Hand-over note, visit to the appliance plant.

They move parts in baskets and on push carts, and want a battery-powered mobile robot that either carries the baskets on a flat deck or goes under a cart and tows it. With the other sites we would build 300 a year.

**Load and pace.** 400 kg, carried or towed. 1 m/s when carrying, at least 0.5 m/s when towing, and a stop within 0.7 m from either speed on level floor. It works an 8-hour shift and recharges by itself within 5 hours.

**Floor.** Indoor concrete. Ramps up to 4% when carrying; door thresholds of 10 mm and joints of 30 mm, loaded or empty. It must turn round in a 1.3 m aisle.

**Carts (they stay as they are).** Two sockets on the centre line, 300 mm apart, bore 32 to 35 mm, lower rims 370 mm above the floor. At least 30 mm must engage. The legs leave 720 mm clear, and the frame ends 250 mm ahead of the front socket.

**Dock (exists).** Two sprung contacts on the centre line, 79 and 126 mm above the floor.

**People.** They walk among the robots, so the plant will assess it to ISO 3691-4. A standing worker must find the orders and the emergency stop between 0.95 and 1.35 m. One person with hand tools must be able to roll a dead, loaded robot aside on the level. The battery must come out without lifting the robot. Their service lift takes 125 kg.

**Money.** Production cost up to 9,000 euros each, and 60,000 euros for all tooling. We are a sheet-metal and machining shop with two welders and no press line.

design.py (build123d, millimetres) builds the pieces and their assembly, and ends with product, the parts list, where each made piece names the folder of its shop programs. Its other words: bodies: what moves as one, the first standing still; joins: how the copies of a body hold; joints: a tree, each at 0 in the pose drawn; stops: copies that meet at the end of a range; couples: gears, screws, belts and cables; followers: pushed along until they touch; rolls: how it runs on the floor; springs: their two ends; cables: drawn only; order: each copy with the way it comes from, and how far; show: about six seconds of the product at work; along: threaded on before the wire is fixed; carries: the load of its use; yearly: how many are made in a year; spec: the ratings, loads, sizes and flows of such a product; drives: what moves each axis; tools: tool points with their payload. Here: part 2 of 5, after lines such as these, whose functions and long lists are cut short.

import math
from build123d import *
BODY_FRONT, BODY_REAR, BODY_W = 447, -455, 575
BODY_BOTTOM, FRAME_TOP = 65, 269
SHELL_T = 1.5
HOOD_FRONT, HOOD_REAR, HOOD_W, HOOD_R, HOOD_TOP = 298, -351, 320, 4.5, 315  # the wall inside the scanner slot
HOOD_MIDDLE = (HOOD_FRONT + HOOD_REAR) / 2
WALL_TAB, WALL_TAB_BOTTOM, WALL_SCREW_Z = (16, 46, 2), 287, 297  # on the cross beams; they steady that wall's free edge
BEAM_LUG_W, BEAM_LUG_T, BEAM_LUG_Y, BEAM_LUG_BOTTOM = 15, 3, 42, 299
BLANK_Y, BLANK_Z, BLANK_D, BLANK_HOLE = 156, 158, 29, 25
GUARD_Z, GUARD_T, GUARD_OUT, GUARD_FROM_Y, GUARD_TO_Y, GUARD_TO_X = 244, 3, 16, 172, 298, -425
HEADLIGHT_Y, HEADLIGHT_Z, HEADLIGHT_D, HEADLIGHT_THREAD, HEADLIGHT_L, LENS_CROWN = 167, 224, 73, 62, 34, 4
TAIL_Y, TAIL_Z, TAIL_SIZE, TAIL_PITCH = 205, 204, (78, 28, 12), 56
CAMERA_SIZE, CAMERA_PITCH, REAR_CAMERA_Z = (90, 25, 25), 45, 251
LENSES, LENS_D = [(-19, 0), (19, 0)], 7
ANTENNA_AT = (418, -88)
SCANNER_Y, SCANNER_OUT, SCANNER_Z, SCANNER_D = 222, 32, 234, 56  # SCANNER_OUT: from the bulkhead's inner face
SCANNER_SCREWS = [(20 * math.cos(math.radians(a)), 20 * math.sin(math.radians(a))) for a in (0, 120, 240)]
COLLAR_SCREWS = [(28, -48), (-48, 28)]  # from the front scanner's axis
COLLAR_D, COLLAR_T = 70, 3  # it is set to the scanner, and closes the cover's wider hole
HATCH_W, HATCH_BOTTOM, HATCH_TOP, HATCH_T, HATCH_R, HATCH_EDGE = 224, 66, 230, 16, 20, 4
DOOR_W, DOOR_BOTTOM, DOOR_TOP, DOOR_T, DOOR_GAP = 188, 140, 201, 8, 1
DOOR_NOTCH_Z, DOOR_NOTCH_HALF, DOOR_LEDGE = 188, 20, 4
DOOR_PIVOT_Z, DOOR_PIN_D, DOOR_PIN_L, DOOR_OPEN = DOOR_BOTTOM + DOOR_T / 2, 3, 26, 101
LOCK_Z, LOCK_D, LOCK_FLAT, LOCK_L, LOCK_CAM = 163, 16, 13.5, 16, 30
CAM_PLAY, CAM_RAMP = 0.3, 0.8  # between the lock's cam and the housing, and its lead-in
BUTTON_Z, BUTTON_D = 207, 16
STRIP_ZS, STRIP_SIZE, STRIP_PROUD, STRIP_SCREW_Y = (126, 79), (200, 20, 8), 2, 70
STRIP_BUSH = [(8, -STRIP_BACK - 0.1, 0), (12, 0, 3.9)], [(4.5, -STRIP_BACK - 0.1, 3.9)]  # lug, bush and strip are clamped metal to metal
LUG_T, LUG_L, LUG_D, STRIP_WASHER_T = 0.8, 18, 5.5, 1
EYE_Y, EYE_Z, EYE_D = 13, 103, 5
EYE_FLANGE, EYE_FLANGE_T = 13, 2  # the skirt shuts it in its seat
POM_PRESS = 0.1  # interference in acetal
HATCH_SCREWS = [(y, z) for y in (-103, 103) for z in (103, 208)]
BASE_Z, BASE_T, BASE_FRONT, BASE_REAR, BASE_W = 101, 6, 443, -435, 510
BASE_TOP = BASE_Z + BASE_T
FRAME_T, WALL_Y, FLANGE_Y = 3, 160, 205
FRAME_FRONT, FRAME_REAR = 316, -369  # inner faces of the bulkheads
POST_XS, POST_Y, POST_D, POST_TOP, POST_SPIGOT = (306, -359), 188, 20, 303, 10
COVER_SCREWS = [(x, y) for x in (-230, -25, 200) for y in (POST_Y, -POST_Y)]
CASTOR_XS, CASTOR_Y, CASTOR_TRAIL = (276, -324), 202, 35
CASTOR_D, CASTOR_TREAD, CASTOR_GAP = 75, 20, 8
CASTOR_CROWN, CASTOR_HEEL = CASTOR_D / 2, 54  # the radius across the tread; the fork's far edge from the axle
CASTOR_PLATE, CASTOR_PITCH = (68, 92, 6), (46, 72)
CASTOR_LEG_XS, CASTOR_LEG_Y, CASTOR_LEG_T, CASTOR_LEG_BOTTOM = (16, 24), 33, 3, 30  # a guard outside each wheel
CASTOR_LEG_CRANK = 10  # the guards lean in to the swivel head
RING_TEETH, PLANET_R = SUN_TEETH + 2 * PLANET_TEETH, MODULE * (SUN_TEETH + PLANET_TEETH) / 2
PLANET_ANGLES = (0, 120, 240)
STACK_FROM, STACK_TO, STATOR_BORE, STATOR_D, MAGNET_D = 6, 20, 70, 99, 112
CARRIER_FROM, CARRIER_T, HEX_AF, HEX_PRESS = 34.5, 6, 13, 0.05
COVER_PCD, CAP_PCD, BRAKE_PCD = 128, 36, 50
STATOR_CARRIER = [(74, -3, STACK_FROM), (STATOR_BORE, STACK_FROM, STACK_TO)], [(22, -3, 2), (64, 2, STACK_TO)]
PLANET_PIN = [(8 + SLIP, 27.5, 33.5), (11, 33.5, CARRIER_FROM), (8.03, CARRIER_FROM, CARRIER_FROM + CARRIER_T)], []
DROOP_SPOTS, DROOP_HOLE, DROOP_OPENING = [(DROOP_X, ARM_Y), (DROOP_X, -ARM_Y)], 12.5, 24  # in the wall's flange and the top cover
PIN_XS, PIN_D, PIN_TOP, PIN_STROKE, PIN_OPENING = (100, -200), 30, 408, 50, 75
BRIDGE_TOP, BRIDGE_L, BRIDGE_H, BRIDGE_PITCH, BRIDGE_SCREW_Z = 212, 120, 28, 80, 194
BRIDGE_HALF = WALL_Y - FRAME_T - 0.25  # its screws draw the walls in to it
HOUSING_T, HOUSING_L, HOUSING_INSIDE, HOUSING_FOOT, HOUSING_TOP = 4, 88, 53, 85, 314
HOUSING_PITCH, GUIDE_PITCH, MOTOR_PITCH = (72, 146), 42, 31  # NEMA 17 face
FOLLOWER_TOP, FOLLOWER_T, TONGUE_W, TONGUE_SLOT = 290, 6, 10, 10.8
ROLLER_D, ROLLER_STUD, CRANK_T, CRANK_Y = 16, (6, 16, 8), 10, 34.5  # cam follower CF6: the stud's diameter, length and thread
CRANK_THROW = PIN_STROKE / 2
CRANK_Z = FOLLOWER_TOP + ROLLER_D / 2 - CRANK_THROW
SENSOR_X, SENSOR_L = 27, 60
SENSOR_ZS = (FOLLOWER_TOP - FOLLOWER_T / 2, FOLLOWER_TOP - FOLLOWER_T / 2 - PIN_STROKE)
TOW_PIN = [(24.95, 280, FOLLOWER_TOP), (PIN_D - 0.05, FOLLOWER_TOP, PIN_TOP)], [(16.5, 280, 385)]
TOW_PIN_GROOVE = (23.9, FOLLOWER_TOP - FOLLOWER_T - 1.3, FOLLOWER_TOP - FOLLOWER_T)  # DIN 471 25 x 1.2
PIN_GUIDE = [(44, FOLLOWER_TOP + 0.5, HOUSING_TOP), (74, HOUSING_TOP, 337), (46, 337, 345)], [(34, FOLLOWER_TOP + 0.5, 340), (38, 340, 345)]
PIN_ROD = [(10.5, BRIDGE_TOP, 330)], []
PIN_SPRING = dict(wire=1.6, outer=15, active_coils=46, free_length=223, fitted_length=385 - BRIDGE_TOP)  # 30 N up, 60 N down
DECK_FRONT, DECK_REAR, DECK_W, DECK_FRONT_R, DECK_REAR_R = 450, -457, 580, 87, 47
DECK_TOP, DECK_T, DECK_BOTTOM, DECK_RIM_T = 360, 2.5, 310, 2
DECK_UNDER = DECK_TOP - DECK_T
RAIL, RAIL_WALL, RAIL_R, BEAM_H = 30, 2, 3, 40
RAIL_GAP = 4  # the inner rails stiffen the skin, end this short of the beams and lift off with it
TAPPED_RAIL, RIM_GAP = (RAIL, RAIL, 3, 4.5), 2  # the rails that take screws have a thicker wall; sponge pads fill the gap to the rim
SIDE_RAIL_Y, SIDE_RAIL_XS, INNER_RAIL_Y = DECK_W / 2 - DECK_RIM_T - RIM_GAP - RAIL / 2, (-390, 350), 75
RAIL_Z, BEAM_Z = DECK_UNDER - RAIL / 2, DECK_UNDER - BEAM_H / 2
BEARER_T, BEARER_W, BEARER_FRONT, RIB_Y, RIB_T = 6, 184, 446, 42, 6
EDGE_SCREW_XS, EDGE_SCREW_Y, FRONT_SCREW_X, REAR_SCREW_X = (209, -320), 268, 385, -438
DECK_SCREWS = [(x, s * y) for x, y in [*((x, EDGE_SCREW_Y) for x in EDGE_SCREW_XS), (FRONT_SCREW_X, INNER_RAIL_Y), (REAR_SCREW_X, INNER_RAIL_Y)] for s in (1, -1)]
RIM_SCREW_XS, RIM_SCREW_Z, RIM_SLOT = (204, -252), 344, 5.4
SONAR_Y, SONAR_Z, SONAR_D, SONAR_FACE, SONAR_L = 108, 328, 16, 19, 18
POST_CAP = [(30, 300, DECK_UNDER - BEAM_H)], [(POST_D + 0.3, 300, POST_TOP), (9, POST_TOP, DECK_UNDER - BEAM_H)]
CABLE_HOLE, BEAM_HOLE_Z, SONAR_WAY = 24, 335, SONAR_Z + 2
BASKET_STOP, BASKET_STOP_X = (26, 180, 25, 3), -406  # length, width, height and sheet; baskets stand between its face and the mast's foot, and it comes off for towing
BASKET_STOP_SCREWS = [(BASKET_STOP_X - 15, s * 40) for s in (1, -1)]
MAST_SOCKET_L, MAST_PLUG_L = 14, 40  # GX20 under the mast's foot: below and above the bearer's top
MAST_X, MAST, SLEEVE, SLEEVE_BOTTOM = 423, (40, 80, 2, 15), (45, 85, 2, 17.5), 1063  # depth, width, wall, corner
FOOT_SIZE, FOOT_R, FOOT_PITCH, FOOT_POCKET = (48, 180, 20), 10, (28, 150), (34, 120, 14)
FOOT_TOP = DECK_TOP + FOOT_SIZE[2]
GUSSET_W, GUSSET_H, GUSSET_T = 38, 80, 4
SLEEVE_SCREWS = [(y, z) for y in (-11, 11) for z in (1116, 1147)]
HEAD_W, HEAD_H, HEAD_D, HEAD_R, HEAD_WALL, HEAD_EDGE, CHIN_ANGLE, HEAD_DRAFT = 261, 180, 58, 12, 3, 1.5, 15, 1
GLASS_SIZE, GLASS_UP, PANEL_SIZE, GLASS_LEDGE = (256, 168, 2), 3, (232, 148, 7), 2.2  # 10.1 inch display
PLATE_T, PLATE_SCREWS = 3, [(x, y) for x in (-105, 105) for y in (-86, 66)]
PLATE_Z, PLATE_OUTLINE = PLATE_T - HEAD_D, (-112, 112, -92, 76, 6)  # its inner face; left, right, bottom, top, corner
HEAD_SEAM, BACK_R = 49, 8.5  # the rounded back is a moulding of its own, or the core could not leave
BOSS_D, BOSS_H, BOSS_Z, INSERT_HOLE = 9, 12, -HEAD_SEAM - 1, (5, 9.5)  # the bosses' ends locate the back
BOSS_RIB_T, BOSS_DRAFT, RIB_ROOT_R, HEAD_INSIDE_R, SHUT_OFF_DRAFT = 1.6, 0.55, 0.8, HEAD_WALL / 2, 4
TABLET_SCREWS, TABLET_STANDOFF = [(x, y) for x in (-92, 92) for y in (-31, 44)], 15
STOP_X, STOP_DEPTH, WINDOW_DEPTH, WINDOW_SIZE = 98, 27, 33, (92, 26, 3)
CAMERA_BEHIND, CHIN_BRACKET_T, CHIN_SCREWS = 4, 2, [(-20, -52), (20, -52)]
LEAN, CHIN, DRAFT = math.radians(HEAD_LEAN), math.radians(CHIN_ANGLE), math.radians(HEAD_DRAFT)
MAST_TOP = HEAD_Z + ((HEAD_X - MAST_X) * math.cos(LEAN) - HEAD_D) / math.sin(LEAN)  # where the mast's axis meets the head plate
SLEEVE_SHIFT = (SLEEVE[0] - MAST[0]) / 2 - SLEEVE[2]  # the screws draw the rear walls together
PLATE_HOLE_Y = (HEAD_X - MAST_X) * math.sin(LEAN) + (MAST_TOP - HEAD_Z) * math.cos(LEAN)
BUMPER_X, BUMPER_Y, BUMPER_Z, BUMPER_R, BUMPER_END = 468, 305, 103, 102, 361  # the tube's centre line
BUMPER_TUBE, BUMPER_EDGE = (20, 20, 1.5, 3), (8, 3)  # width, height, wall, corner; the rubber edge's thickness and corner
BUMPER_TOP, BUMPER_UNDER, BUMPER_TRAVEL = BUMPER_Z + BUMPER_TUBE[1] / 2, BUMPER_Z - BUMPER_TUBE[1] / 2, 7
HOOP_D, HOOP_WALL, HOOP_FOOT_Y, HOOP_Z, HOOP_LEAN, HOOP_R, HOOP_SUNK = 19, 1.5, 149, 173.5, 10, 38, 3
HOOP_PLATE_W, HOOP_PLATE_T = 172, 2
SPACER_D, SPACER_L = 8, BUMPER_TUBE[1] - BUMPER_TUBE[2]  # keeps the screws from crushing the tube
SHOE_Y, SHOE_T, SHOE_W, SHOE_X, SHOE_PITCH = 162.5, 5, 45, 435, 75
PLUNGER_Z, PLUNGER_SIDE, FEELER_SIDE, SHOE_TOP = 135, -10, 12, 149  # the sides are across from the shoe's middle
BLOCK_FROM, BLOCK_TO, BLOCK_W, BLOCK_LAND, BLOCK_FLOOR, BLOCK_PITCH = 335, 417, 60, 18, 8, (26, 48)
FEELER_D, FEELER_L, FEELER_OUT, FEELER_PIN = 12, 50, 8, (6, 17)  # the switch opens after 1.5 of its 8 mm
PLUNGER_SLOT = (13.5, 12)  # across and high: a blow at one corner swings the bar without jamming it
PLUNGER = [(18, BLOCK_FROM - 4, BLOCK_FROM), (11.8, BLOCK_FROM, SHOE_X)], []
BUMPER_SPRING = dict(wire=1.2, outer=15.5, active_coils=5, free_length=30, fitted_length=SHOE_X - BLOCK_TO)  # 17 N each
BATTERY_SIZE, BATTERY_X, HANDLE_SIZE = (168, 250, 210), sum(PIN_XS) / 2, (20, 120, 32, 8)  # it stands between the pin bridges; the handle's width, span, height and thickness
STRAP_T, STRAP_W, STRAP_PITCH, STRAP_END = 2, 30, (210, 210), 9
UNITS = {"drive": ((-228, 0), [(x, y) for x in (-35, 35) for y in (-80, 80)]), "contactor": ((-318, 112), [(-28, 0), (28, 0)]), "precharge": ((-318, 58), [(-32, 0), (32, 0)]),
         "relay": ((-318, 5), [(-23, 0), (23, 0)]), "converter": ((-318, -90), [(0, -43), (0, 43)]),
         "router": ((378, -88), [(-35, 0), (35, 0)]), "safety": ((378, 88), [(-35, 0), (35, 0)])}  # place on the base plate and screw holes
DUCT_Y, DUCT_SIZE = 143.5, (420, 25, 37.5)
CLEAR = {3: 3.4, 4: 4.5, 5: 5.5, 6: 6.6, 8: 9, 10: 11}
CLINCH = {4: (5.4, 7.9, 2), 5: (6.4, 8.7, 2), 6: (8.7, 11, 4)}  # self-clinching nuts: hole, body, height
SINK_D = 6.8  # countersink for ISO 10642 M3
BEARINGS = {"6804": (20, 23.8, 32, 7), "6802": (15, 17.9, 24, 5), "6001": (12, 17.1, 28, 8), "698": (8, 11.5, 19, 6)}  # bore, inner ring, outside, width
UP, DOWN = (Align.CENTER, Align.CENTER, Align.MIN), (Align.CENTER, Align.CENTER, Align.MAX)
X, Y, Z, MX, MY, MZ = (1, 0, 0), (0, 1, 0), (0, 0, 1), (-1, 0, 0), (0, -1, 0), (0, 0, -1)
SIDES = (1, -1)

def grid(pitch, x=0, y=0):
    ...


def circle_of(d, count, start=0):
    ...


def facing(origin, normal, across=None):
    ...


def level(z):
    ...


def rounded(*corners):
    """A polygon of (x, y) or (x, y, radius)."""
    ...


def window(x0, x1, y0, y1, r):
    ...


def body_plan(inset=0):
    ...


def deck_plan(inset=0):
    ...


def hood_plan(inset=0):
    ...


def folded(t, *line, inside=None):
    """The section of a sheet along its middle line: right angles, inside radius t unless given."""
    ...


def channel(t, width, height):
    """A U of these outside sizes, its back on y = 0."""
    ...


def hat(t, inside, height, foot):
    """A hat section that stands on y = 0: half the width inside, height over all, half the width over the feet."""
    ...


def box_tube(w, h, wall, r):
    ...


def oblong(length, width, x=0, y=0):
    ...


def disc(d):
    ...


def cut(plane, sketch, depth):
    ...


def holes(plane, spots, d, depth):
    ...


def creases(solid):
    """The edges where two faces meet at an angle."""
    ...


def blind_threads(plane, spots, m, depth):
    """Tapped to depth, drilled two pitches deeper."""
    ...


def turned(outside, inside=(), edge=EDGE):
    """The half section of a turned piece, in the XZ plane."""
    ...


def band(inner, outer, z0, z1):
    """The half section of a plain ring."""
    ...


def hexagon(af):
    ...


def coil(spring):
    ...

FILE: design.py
def make_planet_carrier():
    spots = circle_of(2 * PLANET_R, len(PLANET_ANGLES))
    with BuildPart() as carrier:
        with BuildSketch(level(CARRIER_FROM)) as outline:
            RegularPolygon(PLANET_R + 22, 3)
            fillet(outline.vertices(), 11)
            RegularPolygon(HEX_AF / 2, 6, major_radius=False, mode=Mode.SUBTRACT)
        extrude(amount=CARRIER_T)
        holes(level(CARRIER_FROM + CARRIER_T), spots, 8, CARRIER_T)
    return carrier.part


def make_planet_pin():
    with BuildPart() as pin:
        revolve(turned(*PLANET_PIN), Axis.Z)
    return pin.part


def make_stator():
    """18 slots, wound on the teeth."""
    with BuildPart() as stator:
        revolve(band(STATOR_BORE + 0.04, 77, STACK_FROM, STACK_TO), Axis.Z)
        with Locations((0, 0, (STACK_FROM + STACK_TO) / 2)), PolarLocations(42.5, 18, 10):
            Box(9, 11.5, STACK_TO - STACK_FROM + 5)  # coils
            Box(STATOR_D - 85, 13, STACK_TO - STACK_FROM - 0.2, align=(Align.MIN, Align.CENTER, Align.CENTER))  # pole shoes
        Cylinder(STATOR_D / 2, 4 * STACK_TO, mode=Mode.INTERSECT)
    return stator.part


def make_magnet_ring():
    """20 poles, 2 thick, in a steel yoke of 4."""
    with BuildPart() as ring:
        revolve(band(STATOR_D + 1, MAGNET_D, STACK_FROM, STACK_TO), Axis.Z)
        with Locations((0, 0, STACK_FROM)), PolarLocations(STATOR_D / 2 + 0.5, 20):
            Box(4, 2, STACK_TO - STACK_FROM, align=UP, mode=Mode.SUBTRACT)
    return ring.part


BRAKE_FROM, BRAKE_TO = STATOR_CARRIER[1][0][2], 21


def make_brake_body():
    with BuildPart() as brake:
        revolve(band(36.6, 62, BRAKE_FROM, BRAKE_TO), Axis.Z)
        holes(facing((0, 0, BRAKE_FROM), MZ), circle_of(BRAKE_PCD, 3), 3, 7)
    return brake.part


def plain_ring(inner, outer, z0, z1):
    with BuildPart() as ring:
        revolve(band(inner, outer, z0, z1), Axis.Z)
    return ring.part


def bearing_rings(name):
    bore, inner, outside, width = BEARINGS[name]
    with BuildPart() as outer:
        revolve(turned([(outside, 0, width)], [(inner + 0.5, 0, width)], 0.3), Axis.Z)
    with BuildPart() as ring:
        revolve(turned([(inner, 0, width)], [(bore, 0, width)], 0.3), Axis.Z)
    return ring.part, outer.part


def make_shaft_seal():
    with BuildPart() as seal:
        revolve(Plane.XZ * rounded((14, 0), (14, 4), (12.5, 4), (12.5, 1.2), (11.2, 1.2), (11.2, 3.4), (10, 3.4), (10, 2.6), (10.5, 0)), Axis.Z)
    return seal.part


# ================================================================ castor, its origin in the middle of the plate's top
CASTOR_AXLE = (CASTOR_TRAIL, 0, CASTOR_D / 2 - BASE_Z)


def make_castor_plate():
    with BuildPart() as plate:
        with BuildSketch():
            RectangleRounded(*CASTOR_PLATE[:2], 8)
        extrude(amount=-CASTOR_PLATE[2])
        Cylinder(31, 11, align=DOWN)  # ball race
        holes(Plane.XY, grid(CASTOR_PITCH), CLEAR[6], CASTOR_PLATE[2])
    return plate.part


def make_castor_fork():
    (x, _, z), yoke, knee = CASTOR_AXLE, -18, -24
    (near, far), crank, bottom, heel = CASTOR_LEG_XS, CASTOR_LEG_CRANK, CASTOR_LEG_BOTTOM - BASE_Z, x - CASTOR_HEEL
    with BuildPart() as fork:
        extrude(facing((0, 0, yoke), X) * channel(CASTOR_LEG_T, 2 * CASTOR_LEG_Y, bottom - yoke), amount=x, dir=X)
        extrude(Plane.XZ * rounded((near - crank, 0), (near - crank, knee - 2), (near, knee - 2 - crank), (near, bottom), (far, bottom), (far, knee - crank), (far - crank, knee), (far - crank, 0)),
                amount=2 * CASTOR_LEG_Y, both=True, mode=Mode.INTERSECT)
        revolve(turned([(60, -24, -11.05)], edge=2), Axis.Z)
        extrude(Plane.XZ * rounded((heel, -20), (heel, -38, 8), (x - 14, z - 14, 10), (x + 14, z - 14, 12), (x + 14, z + 14, 10), (far, -20)), amount=CASTOR_GAP / 2 - 0.4, both=True)
        holes(Plane.XZ.offset(CASTOR_GAP), [(x, z)], 12.1, 2 * CASTOR_GAP)
    return fork.part


def make_castor_wheels():
    r, near, far = CASTOR_D / 2, CASTOR_GAP / 2, CASTOR_GAP / 2 + CASTOR_TREAD
    with BuildPart() as wheels:
        with BuildSketch(Plane.XZ) as section:
            Polygon((0, 0), (6, 0), (6, near), (CASTOR_D, near), (CASTOR_D, far), (r - 10, far), (r - 12, far - 4), (12, far - 4), (11, far + 1), (0, far + 1), align=None)
            with Locations((r - CASTOR_CROWN, (near + far) / 2)):
                Circle(CASTOR_CROWN, mode=Mode.INTERSECT)
            fillet([section.vertices().sort_by_distance((r, side, 0))[0] for side in (near, far)], 3)
        revolve(axis=Axis.Z)
        with Locations((0, 0, far - 4)), PolarLocations(r / 2, 6):
            Box(r - 20, 3, 3, align=UP)  # ribs
        extrude(level(far) * hexagon(13), amount=7)
        mirror(about=Plane.XY)
    return wheels.part


# ================================================================ towing pin unit
STRAP_NUTS = [(BATTERY_X + STRAP_PITCH[0] / 2 - PIN_XS[0], s * STRAP_PITCH[1] / 2) for s in SIDES]
DRIVER_HOLES = [(PIN_XS[1] - UNITS["drive"][0][0] - x, y) for x, y in UNITS["drive"][1] if x > 0]  # over the servo drive's front screws


def make_pin_bridge():
    """A tray with welded corners, which take the pin's pull into the walls. The rear one is turned end for end."""
    half, relief = BRIDGE_HALF, 3 * FRAME_T
    with BuildPart() as bridge:
        extrude(Plane.XZ * channel(FRAME_T, BRIDGE_L, -BRIDGE_H), amount=half - relief, both=True)
        extrude(Plane.YZ * channel(FRAME_T, 2 * half, -BRIDGE_H), amount=BRIDGE_L / 2 - relief, both=True)
        with BuildSketch(level(-BRIDGE_H)):  # the flanges meet below the reliefs
            Rectangle(BRIDGE_L, 2 * half)
            Rectangle(BRIDGE_L - 2 * FRAME_T, 2 * (half - FRAME_T), mode=Mode.SUBTRACT)
        extrude(amount=BRIDGE_H - relief)
        holes(Plane.XY, [(0, 0)], CLEAR[6], FRAME_T)
        holes(Plane.XY, grid(HOUSING_PITCH), CLINCH[6][0], FRAME_T)
        holes(Plane.XY, STRAP_NUTS, CLINCH[5][0], FRAME_T)
        holes(Plane.XY, DRIVER_HOLES, 12, FRAME_T)
        holes(Plane.XY, [(0, s * DUCT_Y) for s in SIDES], 3, FRAME_T)
        holes(Plane.XZ.offset(half), [(s * BRIDGE_PITCH / 2, BRIDGE_SCREW_Z - BRIDGE_TOP) for s in SIDES], CLINCH[6][0], 2 * half)
    return bridge.part


def make_pin_housing():
    height, outside, crank = HOUSING_TOP - BRIDGE_TOP, HOUSING_INSIDE + HOUSING_T, CRANK_Z - BRIDGE_TOP
    motor_leg, sensor_leg = Plane.XZ.offset(-HOUSING_INSIDE), Plane.XZ.offset(outside)
    with BuildPart() as housing:
        extrude(Plane.YZ * hat(HOUSING_T, HOUSING_INSIDE, height, HOUSING_FOOT), amount=HOUSING_L / 2, both=True)
        holes(level(height), [(0, 0)], PIN_GUIDE[0][0][0] + 0.3, HOUSING_T)
        holes(level(height), grid((GUIDE_PITCH, GUIDE_PITCH)), CLINCH[5][0], HOUSING_T)
        holes(level(HOUSING_T), grid(HOUSING_PITCH), CLEAR[6], HOUSING_T)
        holes(motor_leg, [(0, crank)], 22.3, HOUSING_T)  # the gearbox's pilot
        holes(motor_leg, grid((MOTOR_PITCH, MOTOR_PITCH), 0, crank), CLEAR[3], HOUSING_T)
        holes(sensor_leg, grid((MOTOR_PITCH, MOTOR_PITCH), 0, crank), 7, HOUSING_T)  # for the driver
        holes(sensor_leg, [(SENSOR_X, z - BRIDGE_TOP) for z in SENSOR_ZS], 8, HOUSING_T)
        cut(Plane.XZ.offset(outside + 12), window(-TONGUE_SLOT / 2, TONGUE_SLOT / 2, -10, FOLLOWER_TOP + 6 - BRIDGE_TOP, 3), 12 + HOUSING_T)  # the tongue's slot
    return housing.part


def make_pin_guide():
    with BuildPart() as guide:
        revolve(turned(*PIN_GUIDE), Axis.Z)
        holes(level(PIN_GUIDE[0][1][2]), grid((GUIDE_PITCH, GUIDE_PITCH)), CLEAR[5], PIN_GUIDE[0][1][2] - HOUSING_TOP)
    return guide.part


def make_tow_pin():
    with BuildPart() as pin:
        revolve(turned(*TOW_PIN, edge=1), Axis.Z)
        revolve(band(TOW_PIN_GROOVE[0], PIN_D, *TOW_PIN_GROOVE[1:]), Axis.Z, mode=Mode.SUBTRACT)
    return pin.part


def make_follower():
    half, back, tip, tongue = CRANK_THROW + ROLLER_D / 2, 1 - HOUSING_INSIDE, -HOUSING_INSIDE - HOUSING_T - 2, TONGUE_W / 2
    with BuildPart() as follower:
        extrude(rounded((half, CRANK_Y - 1, 3), (-half, CRANK_Y - 1, 3), (-half, back, 3), (-tongue, back), (-tongue, tip, 1), (tongue, tip, 1), (tongue, back), (half, back, 1)), amount=FOLLOWER_T)
        holes(level(FOLLOWER_T), [(0, 0)], 25, FOLLOWER_T)
    return follower.part


def make_crank():
    with BuildPart() as crank:
        extrude(window(-12, 12, -12, CRANK_THROW + 9, 8), amount=CRANK_T)
        holes(level(CRANK_T), [(0, 0)], 8, CRANK_T)
        holes(level(CRANK_T), [(0, CRANK_THROW)], ROLLER_STUD[0], CRANK_T)
        holes(Plane.XZ.offset(12), [(0, CRANK_T / 2)], 4, 12)  # set screw, on the shaft's flat
    return crank.part


def make_pin_rod():
    with BuildPart() as rod:
        revolve(turned(*PIN_ROD, edge=1), Axis.Z)
        blind_threads(facing((0, 0, BRIDGE_TOP), MZ), [(0, 0)], 6, 11)
    return rod.part


def make_pin_spring():
    return coil(PIN_SPRING)


def make_pin_motor():
    """NEMA 17 stepper with a 17:1 planetary gear; its face is z = 0."""
    with BuildPart() as motor:
        extrude(window(-21, 21, -21, 21, 4), amount=-8)
        Cylinder(20, 38, align=DOWN)
        extrude(level(-38) * window(-21, 21, -21, 21, 6), amount=-40)
        Cylinder(11, 2, align=UP)
        holes(level(2), [(0, 0)], 8.1, 12)
        holes(Plane.XY, grid((MOTOR_PITCH, MOTOR_PITCH)), 3, 7)
    return motor.part


def make_pin_motor_shaft():
    with BuildPart() as shaft:
        revolve(turned([(7.98, -9.9, 20)]), Axis.Z)
        with Locations((0, -3, 5)):
            Box(8, 2, 15, align=(Align.CENTER, Align.MAX, Align.MIN), mode=Mode.SUBTRACT)
    return shaft.part


def make_roller_stud():
    with BuildPart() as stud:
        revolve(turned([(ROLLER_STUD[0], -ROLLER_STUD[1], 0), (11, 0, 0.6), (8, 0.6, 11.2)], edge=0.1), Axis.Z)
        cut(level(11.2), hexagon(3), 3)
    return stud.part


def make_proximity_switch():
    """M8 x 1; its sensing face is z = 0."""
    with BuildPart() as switch:
        revolve(turned([(8, -SENSOR_L, 0)]), Axis.Z)
    return switch.part


# ================================================================ shell
def make_skirt():
    front, rear = Plane.YZ.offset(BODY_FRONT), Plane.YZ.offset(BODY_REAR + SHELL_T)
    with BuildPart() as skirt:
        extrude(level(BODY_BOTTOM) * body_plan(), amount=FRAME_TOP - BODY_BOTTOM)
        cut(level(FRAME_TOP), body_plan(SHELL_T), FRAME_TOP)
        holes(front, [(s * HEADLIGHT_Y, HEADLIGHT_Z) for s in SIDES], HEADLIGHT_THREAD + 0.4, SHELL_T)
        holes(front, [(s * BLANK_Y, BLANK_Z) for s in SIDES], BLANK_HOLE, SHELL_T)
        for s in SIDES:
            cut(front, window(s * (SHOE_Y - SHOE_W / 2 - 3), s * (SHOE_Y + SHOE_W / 2 + 3), 0, BUMPER_UNDER + 3, 3), SHELL_T)
        cut(rear, window(-DOOR_W / 2, DOOR_W / 2, DOOR_BOTTOM, BUTTON_Z + 15, 8), SHELL_T)
        cut(rear, oblong(CAMERA_SIZE[0] + 0.6, CAMERA_SIZE[1] + 0.6, 0, REAR_CAMERA_Z), SHELL_T)
        holes(rear, [(s * STRIP_SCREW_Y, z) for s in SIDES for z in STRIP_ZS], 19, SHELL_T)  # keeps the live screws off the steel
        holes(rear, [(s * EYE_Y, EYE_Z) for s in SIDES] + [(s * TAIL_Y, TAIL_Z) for s in SIDES], 10, SHELL_T)
        holes(rear, HATCH_SCREWS + [(s * TAIL_Y + i * TAIL_PITCH / 2, TAIL_Z) for s in SIDES for i in SIDES], CLEAR[4], SHELL_T)
    return skirt.part


SCANNERS = [(FRAME_FRONT + SCANNER_OUT, SCANNER_Y), (FRAME_REAR - SCANNER_OUT, -SCANNER_Y)]
COLLAR_SPOTS = [(x + s * u, y + s * v) for s, (x, y) in zip(SIDES, SCANNERS) for u, v in COLLAR_SCREWS]
POSTS = [(x, s * POST_Y) for x in POST_XS for s in SIDES]
WALL_TAB_XS = [x - s * (RAIL + WALL_TAB[0]) / 2 for s, x in zip(SIDES, POST_XS)]


def make_top_cover():
    top = level(SHELL_T)
    with BuildPart() as cover:
        extrude(body_plan(0.5), amount=SHELL_T)
        cut(top, hood_plan(SHELL_T), SHELL_T)
        holes(top, SCANNERS, SCANNER_D + 5, SHELL_T)
        holes(top, COLLAR_SPOTS, CLEAR[5], SHELL_T)
        holes(top, POSTS, POST_D + 7, SHELL_T)  # clears the post's weld
        holes(top, COVER_SCREWS, CLEAR[4], SHELL_T)
        holes(top, DROOP_SPOTS, DROOP_OPENING, SHELL_T)
        holes(top, [ANTENNA_AT], 12.4, SHELL_T)
    return cover.part


def make_slot_wall():
    """One of two halves, which meet on the centre line."""
    height = HOOD_TOP - FRAME_TOP - SHELL_T
    with BuildPart() as wall:
        extrude(Pos(-HOOD_MIDDLE, 0) * hood_plan(), amount=height)
        cut(level(height), Pos(-HOOD_MIDDLE, 0) * hood_plan(SHELL_T), height)
        split(bisect_by=Plane.XZ, keep=Keep.BOTTOM)
        holes(Plane.XZ.offset(SHELL_T - HOOD_W / 2), [(x - HOOD_MIDDLE, WALL_SCREW_Z - FRAME_TOP - SHELL_T) for x in WALL_TAB_XS], CLINCH[4][0], SHELL_T)
    return wall.part


def make_scanner_collar():
    with BuildPart() as collar:
        with BuildSketch() as outline:
            Circle(COLLAR_D / 2)
            SlotCenterPoint(center=Vector(COLLAR_SCREWS[0]) / 2 + Vector(COLLAR_SCREWS[1]) / 2, point=COLLAR_SCREWS[0], height=14)
            fillet(outline.vertices().filter_by(lambda corner: Vector(corner).length < COLLAR_D / 2 + 0.1 and corner.X * corner.Y < 0), 3)
            Circle(SCANNER_D / 2 + 0.3, mode=Mode.SUBTRACT)
        extrude(amount=COLLAR_T)
        holes(level(COLLAR_T), COLLAR_SCREWS, 4, COLLAR_T)
    return collar.part


def make_blanking_plug():
    r = BLANK_HOLE / 2
    with BuildPart() as plug:
        revolve(turned([(BLANK_HOLE - 0.2, -5, 0), (BLANK_D, 0, 1.2)], [(BLANK_HOLE - 2.2, -5, 0)], 0.3), Axis.Z)
        for s in SIDES:  # catches
            extrude(Plane.XZ * rounded((s * (r - 0.6), -SHELL_T - 0.05), (s * (r + 0.4), -SHELL_T - 0.05), (s * (r - 0.6), -4.7)), amount=1.5, both=True)
    return plug.part


def make_corner_guard():
    back = BODY_REAR - GUARD_OUT
    with BuildPart() as guard:
        extrude(rounded((back, GUARD_FROM_Y, 5), (GUARD_TO_X, GUARD_FROM_Y), (GUARD_TO_X, GUARD_TO_Y, 4), (back, GUARD_TO_Y, 38)), amount=GUARD_T / 2, both=True)
        cut(level(GUARD_T), body_plan(), 2 * GUARD_T)
    return guard.part


def make_camera_bracket():
    drop = REAR_CAMERA_Z - FRAME_TOP
    with BuildPart() as bracket:
        extrude(Plane.XZ * folded(SHELL_T, (SHELL_T / 2, drop - 12), (SHELL_T / 2, -SHELL_T / 2), (24, -SHELL_T / 2)), amount=32, both=True)
        holes(Plane.YZ.offset(SHELL_T), [(s * CAMERA_PITCH / 2, drop) for s in SIDES], CLEAR[3], SHELL_T)
        holes(Plane.YZ.offset(SHELL_T), [(0, drop)], 12, SHELL_T)
    return bracket.part


# The hatch's pieces have x across, y as the height over the floor, and z out from the skirt.
def door_outline(grow=0.0, ledge=0.0):
    half, top, notch, slant = DOOR_W / 2 + grow - ledge, DOOR_TOP + grow - ledge, DOOR_NOTCH_Z + grow - ledge, DOOR_TOP - DOOR_NOTCH_Z
    tongue, bottom, r = DOOR_NOTCH_HALF - (grow - ledge) * math.tan(math.pi / 8), DOOR_BOTTOM - grow + ledge, 3.5 if ledge else 1.6
    return rounded((-half, bottom, r), (half, bottom, r), (half, top, 8 + grow - ledge), (tongue + slant, top, 6), (tongue, notch, 6), (-tongue, notch, 6), (-tongue - slant, top, 6), (-half, top, 8 + grow - ledge))


def make_hatch_housing():
    face, back = level(HATCH_T), facing((0, 0, 0), MZ, MX)
    with BuildPart() as housing:
        extrude(rounded((-HATCH_W / 2, HATCH_BOTTOM), (HATCH_W / 2, HATCH_BOTTOM), (HATCH_W / 2, HATCH_TOP, HATCH_R), (-HATCH_W / 2, HATCH_TOP, HATCH_R)), amount=HATCH_T)
        fillet(housing.edges().group_by(Axis.Z)[-1].sort_by(Axis.Y)[1:], HATCH_EDGE)
        cut(face, door_outline(DOOR_GAP), DOOR_T)
        cut(face, door_outline(DOOR_GAP, DOOR_LEDGE), HATCH_T)
        for z in STRIP_ZS:
            cut(face, oblong(STRIP_SIZE[0] + 0.4, STRIP_SIZE[1] + 0.4, 0, z), STRIP_SIZE[2] - STRIP_PROUD)
        holes(face, [(s * STRIP_SCREW_Y, z) for s in SIDES for z in STRIP_ZS], STRIP_BUSH[0][0][0] + 0.2, HATCH_T)
        holes(face, [(s * EYE_Y, EYE_Z) for s in SIDES], EYE_D + 0.1, HATCH_T)
        holes(back, [(s * EYE_Y, EYE_Z) for s in SIDES], EYE_FLANGE + 0.4, EYE_FLANGE_T + 0.1)
        holes(face, [(0, BUTTON_Z)], BUTTON_D + 0.2, HATCH_T)
        blind_threads(back, HATCH_SCREWS, 4, 10)
        holes(Plane.YZ.offset(HATCH_W / 2), [(DOOR_PIVOT_Z, HATCH_T - DOOR_T / 2)], DOOR_PIN_D - POM_PRESS, HATCH_W)
    return housing.part

def make_hatch_door():
    with BuildPart() as door:
        extrude(door_outline(), amount=DOOR_T)
        extrude(Plane.YZ * rounded((DOOR_BOTTOM, 0, DOOR_T / 2 - 0.01), (DOOR_TOP + 1, 0), (DOOR_TOP + 1, DOOR_T), (DOOR_BOTTOM, DOOR_T, DOOR_T / 2 - 0.01)), amount=DOOR_W, both=True, mode=Mode.INTERSECT)  # knuckle
        with BuildSketch():
            with Locations((0, LOCK_Z)):
                Circle(LOCK_D / 2 + 0.1)
                Rectangle(LOCK_FLAT + 0.2, 2 * LOCK_D, mode=Mode.INTERSECT)
        extrude(amount=DOOR_T, mode=Mode.SUBTRACT)
        for s in SIDES:
            holes(facing((s * DOOR_W / 2, DOOR_PIVOT_Z, DOOR_T / 2), (s, 0, 0)), [(0, 0)], DOOR_PIN_D + 0.1, 10)
            with Locations(facing((s * (DOOR_W / 2 - 10), DOOR_PIVOT_Z, DOOR_T / 2), (-s, 0, 0))):
                Cone((DOOR_PIN_D + 0.1) / 2, 0, 0.3 * (DOOR_PIN_D + 0.1), align=UP, mode=Mode.SUBTRACT)  # the drill's point
    return door.part


def make_charging_strip():
    with BuildPart() as strip:
        extrude(oblong(*STRIP_SIZE[:2]), amount=STRIP_SIZE[2])
        chamfer(strip.edges().group_by(Axis.Z)[-1], 0.5)
        holes(facing((0, 0, 0), MZ), [(s * STRIP_SCREW_Y, 0) for s in SIDES], 4, 5.5)
        holes(facing((0, 0, 0), MZ), [(s * STRIP_SCREW_Y, 0) for s in SIDES], 3.3, 6.8)
    return strip.part


def make_strip_bush():
    with BuildPart() as bush:
        revolve(turned(*STRIP_BUSH, edge=0.2), Axis.Z)
    return bush.part


def make_ring_lug():
    with BuildPart() as lug:
        extrude(oblong(16, 8, 4), amount=LUG_T)
        with Locations(facing((8, 0, LUG_D / 2 + 0.1), X)):
            Cylinder(LUG_D / 2, LUG_L - 8, align=UP)  # insulated barrel
        holes(level(LUG_T), [(0, 0)], 4.3, LUG_T)
    return lug.part


def make_lock_barrel():
    with BuildPart() as barrel:
        Cylinder(LOCK_D / 2, LOCK_L, align=DOWN)
        Box(LOCK_D, LOCK_FLAT, 2 * LOCK_L, mode=Mode.INTERSECT)
        Cylinder(11, 2, align=UP)
        chamfer(barrel.edges().group_by(Axis.Z)[-1], 0.8)
        Hole(5.55)
    return barrel.part


def make_lock_plug():
    with BuildPart() as plug:
        revolve(band(0, 11, -LOCK_L - 1, 2), Axis.Z)
        with Locations((0, 0, 2)):
            Box(6.8, 2.3, LOCK_L, align=DOWN, mode=Mode.SUBTRACT)  # keyway
        extrude(level(-LOCK_L - CAM_PLAY) * window(-6.5, LOCK_CAM, -6.5, 6.5, 4), amount=-2)
        chamfer(plug.faces().filter_by(Plane.XY).sort_by_distance((LOCK_CAM / 2, 0, -LOCK_L))[0].outer_wire().edges(), CAM_RAMP)
        extrude(level(-LOCK_L - 2) * hexagon(7), amount=-3.5)
    return plug.part


def make_headlight():
    """Reflector and LED in a threaded body; the skirt's face is z = 0."""
    r = HEADLIGHT_THREAD / 2
    with BuildPart() as lamp:
        with BuildSketch(Plane.XZ):
            with BuildLine():
                Polyline((0, -HEADLIGHT_L), (r - 8, -HEADLIGHT_L), (r, -22), (r, 0), (r - 1, 0), (r - 1, 1.5), (r, 1.5), (r, 2), (r - 3, 2), (r - 3, 1.5))
                ThreePointArc((r - 3, 1.5), (r - 7, -6), (15, -13))
                ThreePointArc((15, -13), (9, -7.5), (0, -5))
                Line((0, -5), (0, -HEADLIGHT_L))
            make_face()
        revolve(axis=Axis.Z)
    return lamp.part


def make_headlight_lens():
    r = HEADLIGHT_THREAD / 2 - 1
    with BuildPart() as lens:
        with BuildSketch(Plane.XZ):
            with BuildLine():
                Polyline((0, 2 + LENS_CROWN), (0, 2), (r, 2), (r, 2.5))
                TangentArc((0, 2 + LENS_CROWN), (r, 2.5), tangent=(1, 0))
            make_face()
        revolve(axis=Axis.Z)
    return lens.part


def make_tail_light():
    length, width, height = TAIL_SIZE
    with BuildPart() as lamp:
        extrude(window(-length / 2, length / 2, -width / 2, width / 2, 9), amount=height)
        chamfer(lamp.edges().group_by(Axis.Z)[-1], 6)
        holes(facing((0, 0, 0), MZ), [(s * TAIL_PITCH / 2, 0) for s in SIDES], 4, 8)
    return lamp.part


def make_depth_camera():
    """Its window is z = 0."""
    with BuildPart() as camera:
        extrude(oblong(*CAMERA_SIZE[:2]), amount=-CAMERA_SIZE[2])
        holes(Plane.XY, LENSES, LENS_D, 0.4)
        holes(facing((0, 0, -CAMERA_SIZE[2]), MZ), [(s * CAMERA_PITCH / 2, 0) for s in SIDES], 3, 7)
    return camera.part


def make_scanner():
    with BuildPart() as scanner:
        revolve(turned([(SCANNER_D, 0, 44), (44, 44, 70), (47, 70, 74)], edge=1), Axis.Z)
        holes(facing((0, 0, 0), MZ), SCANNER_SCREWS, 3, 8)
    return scanner.part


def make_antenna():
    with BuildPart() as antenna:
        revolve(Plane.XZ * rounded((0, -12), (6, -12), (6, 0), (16, 0), (15, 6, 3), (0, 6)), Axis.Z)
    return antenna.part


def push_button(head, head_h, length):
    """A 16 mm panel button's body; the panel's face is z = 0."""
    with BuildPart() as body:
        revolve(turned([(BUTTON_D, -length, 0), (head, 0, head_h)], [(12.1, -8, head_h)]), Axis.Z)
    return body.part


def make_power_key():
    with BuildPart() as key:
        revolve(turned([(12, -5.5, 2.3)]), Axis.Z)
    return key.part


def make_stop_cap():
    with BuildPart() as cap:
        revolve(Plane.XZ * rounded((0, -5), (6, -5), (6, 6), (10, 6), (10, 12, 2), (0, 12.5)), Axis.Z)
    return cap.part


def make_eye():
    with BuildPart() as eye:
        revolve(turned([(EYE_FLANGE, 0, EYE_FLANGE_T), (EYE_D, EYE_FLANGE_T, HATCH_T)]), Axis.Z)
    return eye.part


# ================================================================ bumper
HOOP_SLANT = math.radians(HOOP_LEAN)
HOOP_START = (HOOP_FOOT_Y + HOOP_SUNK * math.tan(HOOP_SLANT), BUMPER_TOP - HOOP_SUNK)
HOOP_CORNER = (HOOP_FOOT_Y - (HOOP_Z - BUMPER_TOP) * math.tan(HOOP_SLANT), HOOP_Z)
SHOE_SCREWS = [(BUMPER_X, s * SHOE_Y + i * SHOE_PITCH / 2) for s in SIDES for i in SIDES]


def along_the_bumper(section):
    """The section's x points inward."""
    with BuildPart() as swept:
        with BuildLine() as path:
            FilletPolyline((BUMPER_END, -BUMPER_Y), (BUMPER_X, -BUMPER_Y), (BUMPER_X, BUMPER_Y), (BUMPER_END, BUMPER_Y), radius=BUMPER_R)
        sweep(facing((BUMPER_END, -BUMPER_Y, 0), X) * section, path.line)
    return swept.part


def make_bumper_edge():
    (t, r), face, half = BUMPER_EDGE, -BUMPER_TUBE[0] / 2, BUMPER_TUBE[1] / 2
    return along_the_bumper(rounded((face, -half), (face, half), (face - t, half, r), (face - t, -half, r)))


def make_bumper_bar():
    with BuildPart() as bar:
        add(along_the_bumper(box_tube(*BUMPER_TUBE)))
        holes(level(BUMPER_TUBE[1]), SHOE_SCREWS, CLEAR[5], 2 * BUMPER_TUBE[1])
        holes(level(BUMPER_TUBE[1] / 2), SHOE_SCREWS, SPACER_D + 0.2, BUMPER_TUBE[2])
        holes(level(BUMPER_TUBE[1] / 2), [(BUMPER_X, s * HOOP_FOOT_Y) for s in SIDES], CLEAR[5], BUMPER_TUBE[2])  # vents the hoop
    return bar.part


def make_bumper_hoop():
    with BuildPart() as hoop:
        with BuildLine() as path:
            FilletPolyline((-HOOP_START[0], HOOP_START[1]), (-HOOP_CORNER[0], HOOP_Z), HOOP_CORNER, HOOP_START, radius=HOOP_R)
        with BuildSketch(Plane((-HOOP_START[0], HOOP_START[1], 0), z_dir=(math.sin(HOOP_SLANT), math.cos(HOOP_SLANT), 0))):
            Circle(HOOP_D / 2)
            Circle(HOOP_D / 2 - HOOP_WALL, mode=Mode.SUBTRACT)
        sweep(path=path.line)
        split(bisect_by=Plane.XZ.offset(-BUMPER_TOP), keep=Keep.BOTTOM)  # the feet are faced to stand on the bar
    return hoop.part


def make_hoop_plate():
    with BuildPart() as plate:
        extrude(window(-HOOP_PLATE_W / 2, HOOP_PLATE_W / 2, BUMPER_TOP, HOOP_Z - HOOP_D / 2, 1), amount=HOOP_PLATE_T / 2, both=True)
    return plate.part


def make_bumper_shoe():
    under, reach = BUMPER_UNDER - SHOE_T, BUMPER_X + BUMPER_TUBE[0] / 2
    with BuildPart() as shoe:
        extrude(Plane.XZ * folded(SHOE_T, (SHOE_X + SHOE_T / 2, SHOE_TOP), (SHOE_X + SHOE_T / 2, under + SHOE_T / 2), (reach, under + SHOE_T / 2), inside=1.5 * SHOE_T), amount=SHOE_W / 2, both=True)
        extrude(level(under) * window(BUMPER_X - 8, reach, -SHOE_PITCH / 2 - 10, SHOE_PITCH / 2 + 10, 4), amount=SHOE_T)
        holes(level(BUMPER_UNDER), [(BUMPER_X, s * SHOE_PITCH / 2) for s in SIDES], CLEAR[5], SHOE_T)
        holes(Plane.YZ.offset(SHOE_X + SHOE_T), [(PLUNGER_SIDE, PLUNGER_Z)], CLEAR[5], SHOE_T)
    return shoe.part


def make_bumper_guide():
    front, middle, length = Plane.YZ.offset(BLOCK_TO), (BLOCK_FROM + BLOCK_TO) / 2, BLOCK_TO - BLOCK_FROM
    with BuildPart() as block:
        with Locations((middle, 0, BASE_TOP)):
            Box(length, BLOCK_W, SHOE_TOP - BASE_TOP, align=UP)
        with Locations((middle, 0, BASE_TOP + BLOCK_FLOOR)):
            Box(length - 2 * BLOCK_LAND, BLOCK_W, SHOE_TOP, align=UP, mode=Mode.SUBTRACT)
        cut(front, oblong(*PLUNGER_SLOT, PLUNGER_SIDE, PLUNGER_Z), length)
        holes(front, [(FEELER_SIDE, PLUNGER_Z)], FEELER_D + 0.2, BLOCK_LAND)
        holes(level(BASE_TOP + BLOCK_FLOOR), grid(BLOCK_PITCH, middle), CLEAR[5], BLOCK_FLOOR)
    return block.part


def make_bumper_switch():
    """M12 x 1; its face is z = 0."""
    with BuildPart() as switch:
        revolve(turned([(FEELER_D, -FEELER_L, 0)], [(FEELER_PIN[0] + 0.1, -FEELER_PIN[1], 0)]), Axis.Z)
    return switch.part


def make_bumper_switch_pin():
    with BuildPart() as pin:
        revolve(turned([(FEELER_PIN[0], FEELER_OUT - FEELER_PIN[1], FEELER_OUT)]), Axis.Z)
    return pin.part


def make_bumper_plunger():
    with BuildPart() as plunger:
        revolve(turned(*PLUNGER), Axis.Z)
        blind_threads(level(SHOE_X), [(0, 0)], 5, 10)
    return plunger.part


def make_bumper_spring():
    return coil(BUMPER_SPRING)


def make_tube_plug():
    w, h, wall, r = BUMPER_TUBE
    with BuildPart() as plug:
        extrude(window(-w / 2, w / 2, -h / 2, h / 2, r), amount=3)
        chamfer(plug.edges().group_by(Axis.Z)[-1], 1)
        extrude(window(wall - w / 2, w / 2 - wall, wall - h / 2, h / 2 - wall, r - wall), amount=-5)
    return plug.part


# ================================================================ deck
def sonar_planes():
    """Where the eight ultrasonic sensors sit on the rim: front left to front right, then the rear."""
    planes, lean = [], math.sqrt(0.5)
    for end, r, way in ((DECK_FRONT, DECK_FRONT_R, 1), (DECK_REAR, DECK_REAR_R, -1)):
        corner = lambda s: ((end - way * r * (1 - lean), s * (DECK_W / 2 - r * (1 - lean)), SONAR_Z), (way * lean, s * lean, 0))
        planes += [Plane(origin, x_dir=Z, z_dir=normal) for origin, normal in (corner(1), ((end, SONAR_Y, SONAR_Z), (way, 0, 0)), ((end, -SONAR_Y, SONAR_Z), (way, 0, 0)), corner(-1))]
    return planes


def make_deck_plate():
    top = level(DECK_T)
    with BuildPart() as plate:
        extrude(deck_plan(), amount=DECK_T)
        holes(top, [(x, 0) for x in PIN_XS], PIN_OPENING, DECK_T)
        holes(top, BASKET_STOP_SCREWS, CLINCH[5][0], DECK_T)
        holes(top, [(MAST_X, 0)], CABLE_HOLE + 4, DECK_T)  # passes over the mast's socket
        holes(top, grid(FOOT_PITCH, MAST_X), CLEAR[6], DECK_T)
        with Locations(top), Locations(*DECK_SCREWS):
            CounterSinkHole(CLEAR[3] / 2, SINK_D / 2, counter_sink_angle=90)
    return plate.part


def make_deck_rim():
    with BuildPart() as rim:
        extrude(level(DECK_BOTTOM) * deck_plan(), amount=DECK_UNDER - DECK_BOTTOM)
        cut(level(DECK_UNDER), deck_plan(DECK_RIM_T), DECK_UNDER)
        for plane in sonar_planes():
            holes(plane.offset(1), [(0, 0)], SONAR_D + 0.3, 6)
        for x in RIM_SCREW_XS:
            cut(Plane.XZ.offset(DECK_W / 2), oblong(RIM_SLOT, CLEAR[3], x, RIM_SCREW_Z), DECK_W)
    return rim.part


def side_rail(side):
    wall = TAPPED_RAIL[2]
    with BuildPart() as rail:
        extrude(Plane.YZ.offset(SIDE_RAIL_XS[0]) * box_tube(*TAPPED_RAIL), amount=SIDE_RAIL_XS[1] - SIDE_RAIL_XS[0])
        holes(level(RAIL / 2), [(x, EDGE_SCREW_Y - SIDE_RAIL_Y) for x in EDGE_SCREW_XS], 3, wall)
        holes(Plane.XZ.offset(wall - RAIL / 2), [(x, RIM_SCREW_Z - RAIL_Z) for x in RIM_SCREW_XS], 3, wall)
        if side < 0:
            mirror(about=Plane.XZ, mode=Mode.REPLACE)
    return rail.part


def make_left_rail():
    return side_rail(1)


def make_right_rail():
    return side_rail(-1)


INNER_RAIL_XS, TAIL_RAIL_XS, BEAM_HALF = (POST_XS[1] + RAIL / 2 + RAIL_GAP, POST_XS[0] - RAIL / 2 - RAIL_GAP), (DECK_REAR + 5, POST_XS[1] - RAIL / 2), SIDE_RAIL_Y - RAIL / 2


def make_inner_rail():
    with BuildPart() as rail:
        extrude(Plane.YZ.offset(INNER_RAIL_XS[0]) * box_tube(RAIL, RAIL, RAIL_WALL, RAIL_R), amount=INNER_RAIL_XS[1] - INNER_RAIL_XS[0])
    return rail.part


def make_tail_rail():
    with BuildPart() as rail:
        extrude(Plane.YZ.offset(TAIL_RAIL_XS[0]) * box_tube(*TAPPED_RAIL), amount=TAIL_RAIL_XS[1] - TAIL_RAIL_XS[0])
        holes(level(RAIL / 2), [(REAR_SCREW_X, 0)], 3, TAPPED_RAIL[2])
    return rail.part


def make_cross_beam():
    spots = [(0, s * POST_Y) for s in SIDES]
    with BuildPart() as beam:
        extrude(Plane.XZ * box_tube(RAIL, BEAM_H, RAIL_WALL, RAIL_R), amount=BEAM_HALF, both=True)
        holes(level(BEAM_H / 2), spots, CLEAR[8], BEAM_H)
        holes(level(BEAM_H / 2), spots, 16, RAIL_WALL)  # the screw's head goes through
        holes(Plane.YZ.offset(RAIL / 2), [(0, BEAM_HOLE_Z - BEAM_Z)], CABLE_HOLE, RAIL)
        holes(Plane.YZ.offset(RAIL / 2), [(SONAR_Y, SONAR_WAY - BEAM_Z)], 12, RAIL)
    return beam.part


BEARER_REAR = POST_XS[0] + RAIL / 2


def make_mast_bearer():
    top = level(BEARER_T)
    with BuildPart() as bearer:
        extrude(rounded((BEARER_REAR, -BEARER_W / 2), (BEARER_FRONT, -BEARER_W / 2, 5), (BEARER_FRONT, BEARER_W / 2, 5), (BEARER_REAR, BEARER_W / 2)), amount=BEARER_T)
        holes(top, [(MAST_X, 0)], 20.2, BEARER_T)  # GX20
        holes(top, grid(FOOT_PITCH, MAST_X), 6, BEARER_T)
        holes(top, [(FRONT_SCREW_X, s * INNER_RAIL_Y) for s in SIDES], 3, BEARER_T)
    return bearer.part


def make_bearer_rib():
    length = BEARER_FRONT - BEARER_REAR - 3
    with BuildPart() as rib:
        extrude(rounded((0, 0), (0, BEARER_T + RAIL_R - BEAM_H), (length, -10, 2), (length, 0)), amount=RIB_T / 2, both=True)
    return rib.part


def make_wall_tab():
    width, height, t = WALL_TAB
    with BuildPart() as tab:
        extrude(rounded((-width / 2, 0, 2), (width / 2, 0, 2), (width / 2, height), (-width / 2, height)), amount=t / 2, both=True)
        holes(level(t / 2), [(0, WALL_SCREW_Z - WALL_TAB_BOTTOM)], CLEAR[5], t)
    return tab.part


def make_beam_lug():
    half, height = BEAM_LUG_W / 2, DECK_UNDER - BEAM_H - BEAM_LUG_BOTTOM
    with BuildPart() as lug:
        extrude(rounded((-half, 0, 3), (half, 0, 3), (half, height), (-half, height)), amount=BEAM_LUG_T)
    return lug.part


def make_post_cap():
    with BuildPart() as cap:
        revolve(turned(*POST_CAP), Axis.Z)
    return cap.part


def make_basket_stop():
    length, width, height, t = BASKET_STOP
    with BuildPart() as stop:
        extrude(Plane.XZ * folded(t, (t / 2, height), (t / 2, t / 2), (length, t / 2)), amount=width / 2, both=True)
        holes(level(t), [(BASKET_STOP_X - x, y) for x, y in BASKET_STOP_SCREWS], CLEAR[5], t)
    return stop.part


def make_sonar():
    with BuildPart() as sonar:
        revolve(turned([(SONAR_D, -SONAR_L, 0), (SONAR_FACE, 0, 1.5)]), Axis.Z)
        revolve(band(11, 13, 0.9, 1.5), Axis.Z, mode=Mode.SUBTRACT)  # round the diaphragm
        for s in SIDES:  # catches
            extrude(Plane.XZ * rounded((s * 7, -DECK_RIM_T - 0.1), (s * 8.6, -DECK_RIM_T - 0.1), (s * 7, -10)), amount=1, both=True)
    return sonar.part


# ================================================================ mast and head
def mitred_tube(section, bottom, top):
    with BuildPart() as tube:
        extrude(level(bottom) * box_tube(*section), amount=top - bottom + section[1])
        split(bisect_by=Plane((0, 0, top), z_dir=(math.cos(LEAN), 0, math.sin(LEAN))), keep=Keep.BOTTOM)
    return tube.part


SLEEVE_TOP = MAST_TOP - SLEEVE_SHIFT / math.tan(LEAN)


def make_mast():
    with BuildPart() as mast:
        add(mitred_tube(MAST, FOOT_TOP, MAST_TOP - 1))
        holes(Plane.YZ.offset(MAST[2] - MAST[0] / 2), SLEEVE_SCREWS, CLINCH[5][0], MAST[2])
    return mast.part


def make_mast_sleeve():
    with BuildPart() as sleeve:
        add(mitred_tube(SLEEVE, SLEEVE_BOTTOM, SLEEVE_TOP))
        chamfer(sleeve.faces().filter_by(GeomType.PLANE).sort_by(Axis.Z)[-1].outer_wire().edges(), 0.3)  # the feather edge is broken
        holes(Plane.YZ.offset(SLEEVE[2] - SLEEVE[0] / 2), SLEEVE_SCREWS, CLEAR[5], SLEEVE[2])
    return sleeve.part


def make_mast_foot():
    top = level(FOOT_SIZE[2])
    with BuildPart() as foot:
        with BuildSketch():
            RectangleRounded(*FOOT_SIZE[:2], FOOT_R)
        extrude(amount=FOOT_SIZE[2])
        chamfer(foot.edges().group_by(Axis.Z)[-1], 1)
        with BuildSketch():
            RectangleRounded(*FOOT_POCKET[:2], 9)
        extrude(amount=FOOT_POCKET[2], mode=Mode.SUBTRACT)
        holes(top, [(0, 0)], CABLE_HOLE, FOOT_SIZE[2])
        holes(top, grid(FOOT_PITCH), CLEAR[6], FOOT_SIZE[2])
    return foot.part


def make_mast_socket():
    with BuildPart() as socket:
        revolve(turned([(20, -MAST_SOCKET_L, 0), (24, 0, 2.5), (20, 2.5, 12)], [(17, 3, 12)]), Axis.Z)
    return socket.part


def make_mast_plug():
    """Its keyed nose, and the coupling ring round the socket."""
    with BuildPart() as plug:
        revolve(turned([(16.9, 3, 12), (22.5, 12, 17), (19, 17, MAST_PLUG_L)]), Axis.Z)
        revolve(band(20, 22.5, 5, 13), Axis.Z)
    return plug.part


def make_gusset():
    with BuildPart() as gusset:
        extrude(rounded((0, 0), (GUSSET_W, 0), (GUSSET_W, 2), (2, GUSSET_H), (0, GUSSET_H)), amount=GUSSET_T / 2, both=True)
    return gusset.part


WINDOW_PLANE = Plane((0, -HEAD_H / 2 - WINDOW_DEPTH * math.tan(CHIN), -WINDOW_DEPTH), x_dir=X, z_dir=(0, -math.cos(CHIN), math.sin(CHIN)))
STOP_PLANE = Plane((STOP_X, HEAD_H / 2 + STOP_DEPTH * math.tan(DRAFT), -STOP_DEPTH), x_dir=X, z_dir=(0, math.cos(DRAFT), math.sin(DRAFT)))
CAMERA_BACK = WINDOW_PLANE.offset(-CAMERA_BEHIND - CAMERA_SIZE[2])


def head_outline(depth, inset=0):
    grow = depth * math.tan(DRAFT) - inset
    return window(-HEAD_W / 2 - grow, HEAD_W / 2 + grow, inset - HEAD_H / 2 - depth * math.tan(CHIN), HEAD_H / 2 + grow, HEAD_R + grow)


def head_form(front, back, inset=0):
    with BuildPart() as form:
        loft([level(-depth) * head_outline(depth, inset) for depth in (front, back)], ruled=True)
    return form.part


def make_head_plate():
    top = level(PLATE_T)
    with BuildPart() as plate:
        extrude(window(*PLATE_OUTLINE), amount=PLATE_T)
        holes(top, PLATE_SCREWS + TABLET_SCREWS, CLEAR[4], PLATE_T)
        holes(top, CHIN_SCREWS, 3, PLATE_T)
        cut(top, window(-20, 20, PLATE_HOLE_Y - 22, PLATE_HOLE_Y + 22, 12), PLATE_T)  # cable way
    return plate.part


def display_reliefs():
    """What the display takes from the two upper bosses: they hang on their ribs. Cavity and core shut on these faces."""
    edge, y = PANEL_SIZE[0] / 2 + 1, PLATE_SCREWS[1][1]
    with BuildPart() as reliefs:
        with BuildSketch(level(-GLASS_SIZE[2] - GLASS_LEDGE)):
            with Locations(*[(s * (edge - 10), y) for s in SIDES]):
                Rectangle(20, 15)
        extrude(amount=BOSS_Z + BOSS_H + GLASS_SIZE[2] + GLASS_LEDGE, taper=SHUT_OFF_DRAFT)
    return reliefs.part


def head_openings():
    """For the window and the stop button, square to the pull."""
    return [(facing(WINDOW_PLANE.offset(-HEAD_WALL / 2).origin, MY), oblong(WINDOW_SIZE[0] + 0.4, WINDOW_SIZE[1] + 0.4)), (facing(STOP_PLANE.origin, Y), disc(BUTTON_D + 0.4))]


def head_hollow():
    """The room inside the shell, round the four bosses; the upper two are tied to the side walls, the lower two to the chin."""
    front = GLASS_SIZE[2] + GLASS_LEDGE
    with BuildPart() as hollow:
        add(head_form(front, HEAD_SEAM, HEAD_WALL))
        fillet(hollow.edges().group_by(Axis.Z)[-1], HEAD_INSIDE_R)
        for x, y in PLATE_SCREWS:
            with BuildSketch(level(-HEAD_SEAM)):
                with Locations(Location((x, y), -90 if y < 0 else 0 if x > 0 else 180)):
                    Circle(BOSS_D / 2)
                    Rectangle(HEAD_W / 2 - abs(x), BOSS_RIB_T, align=(Align.MIN, Align.CENTER))
            extrude(amount=HEAD_SEAM, taper=-BOSS_DRAFT, mode=Mode.SUBTRACT)
        fillet(creases(hollow.part).filter_by_position(Axis.Z, 1 - HEAD_SEAM, 0), RIB_ROOT_R)
    return hollow.part
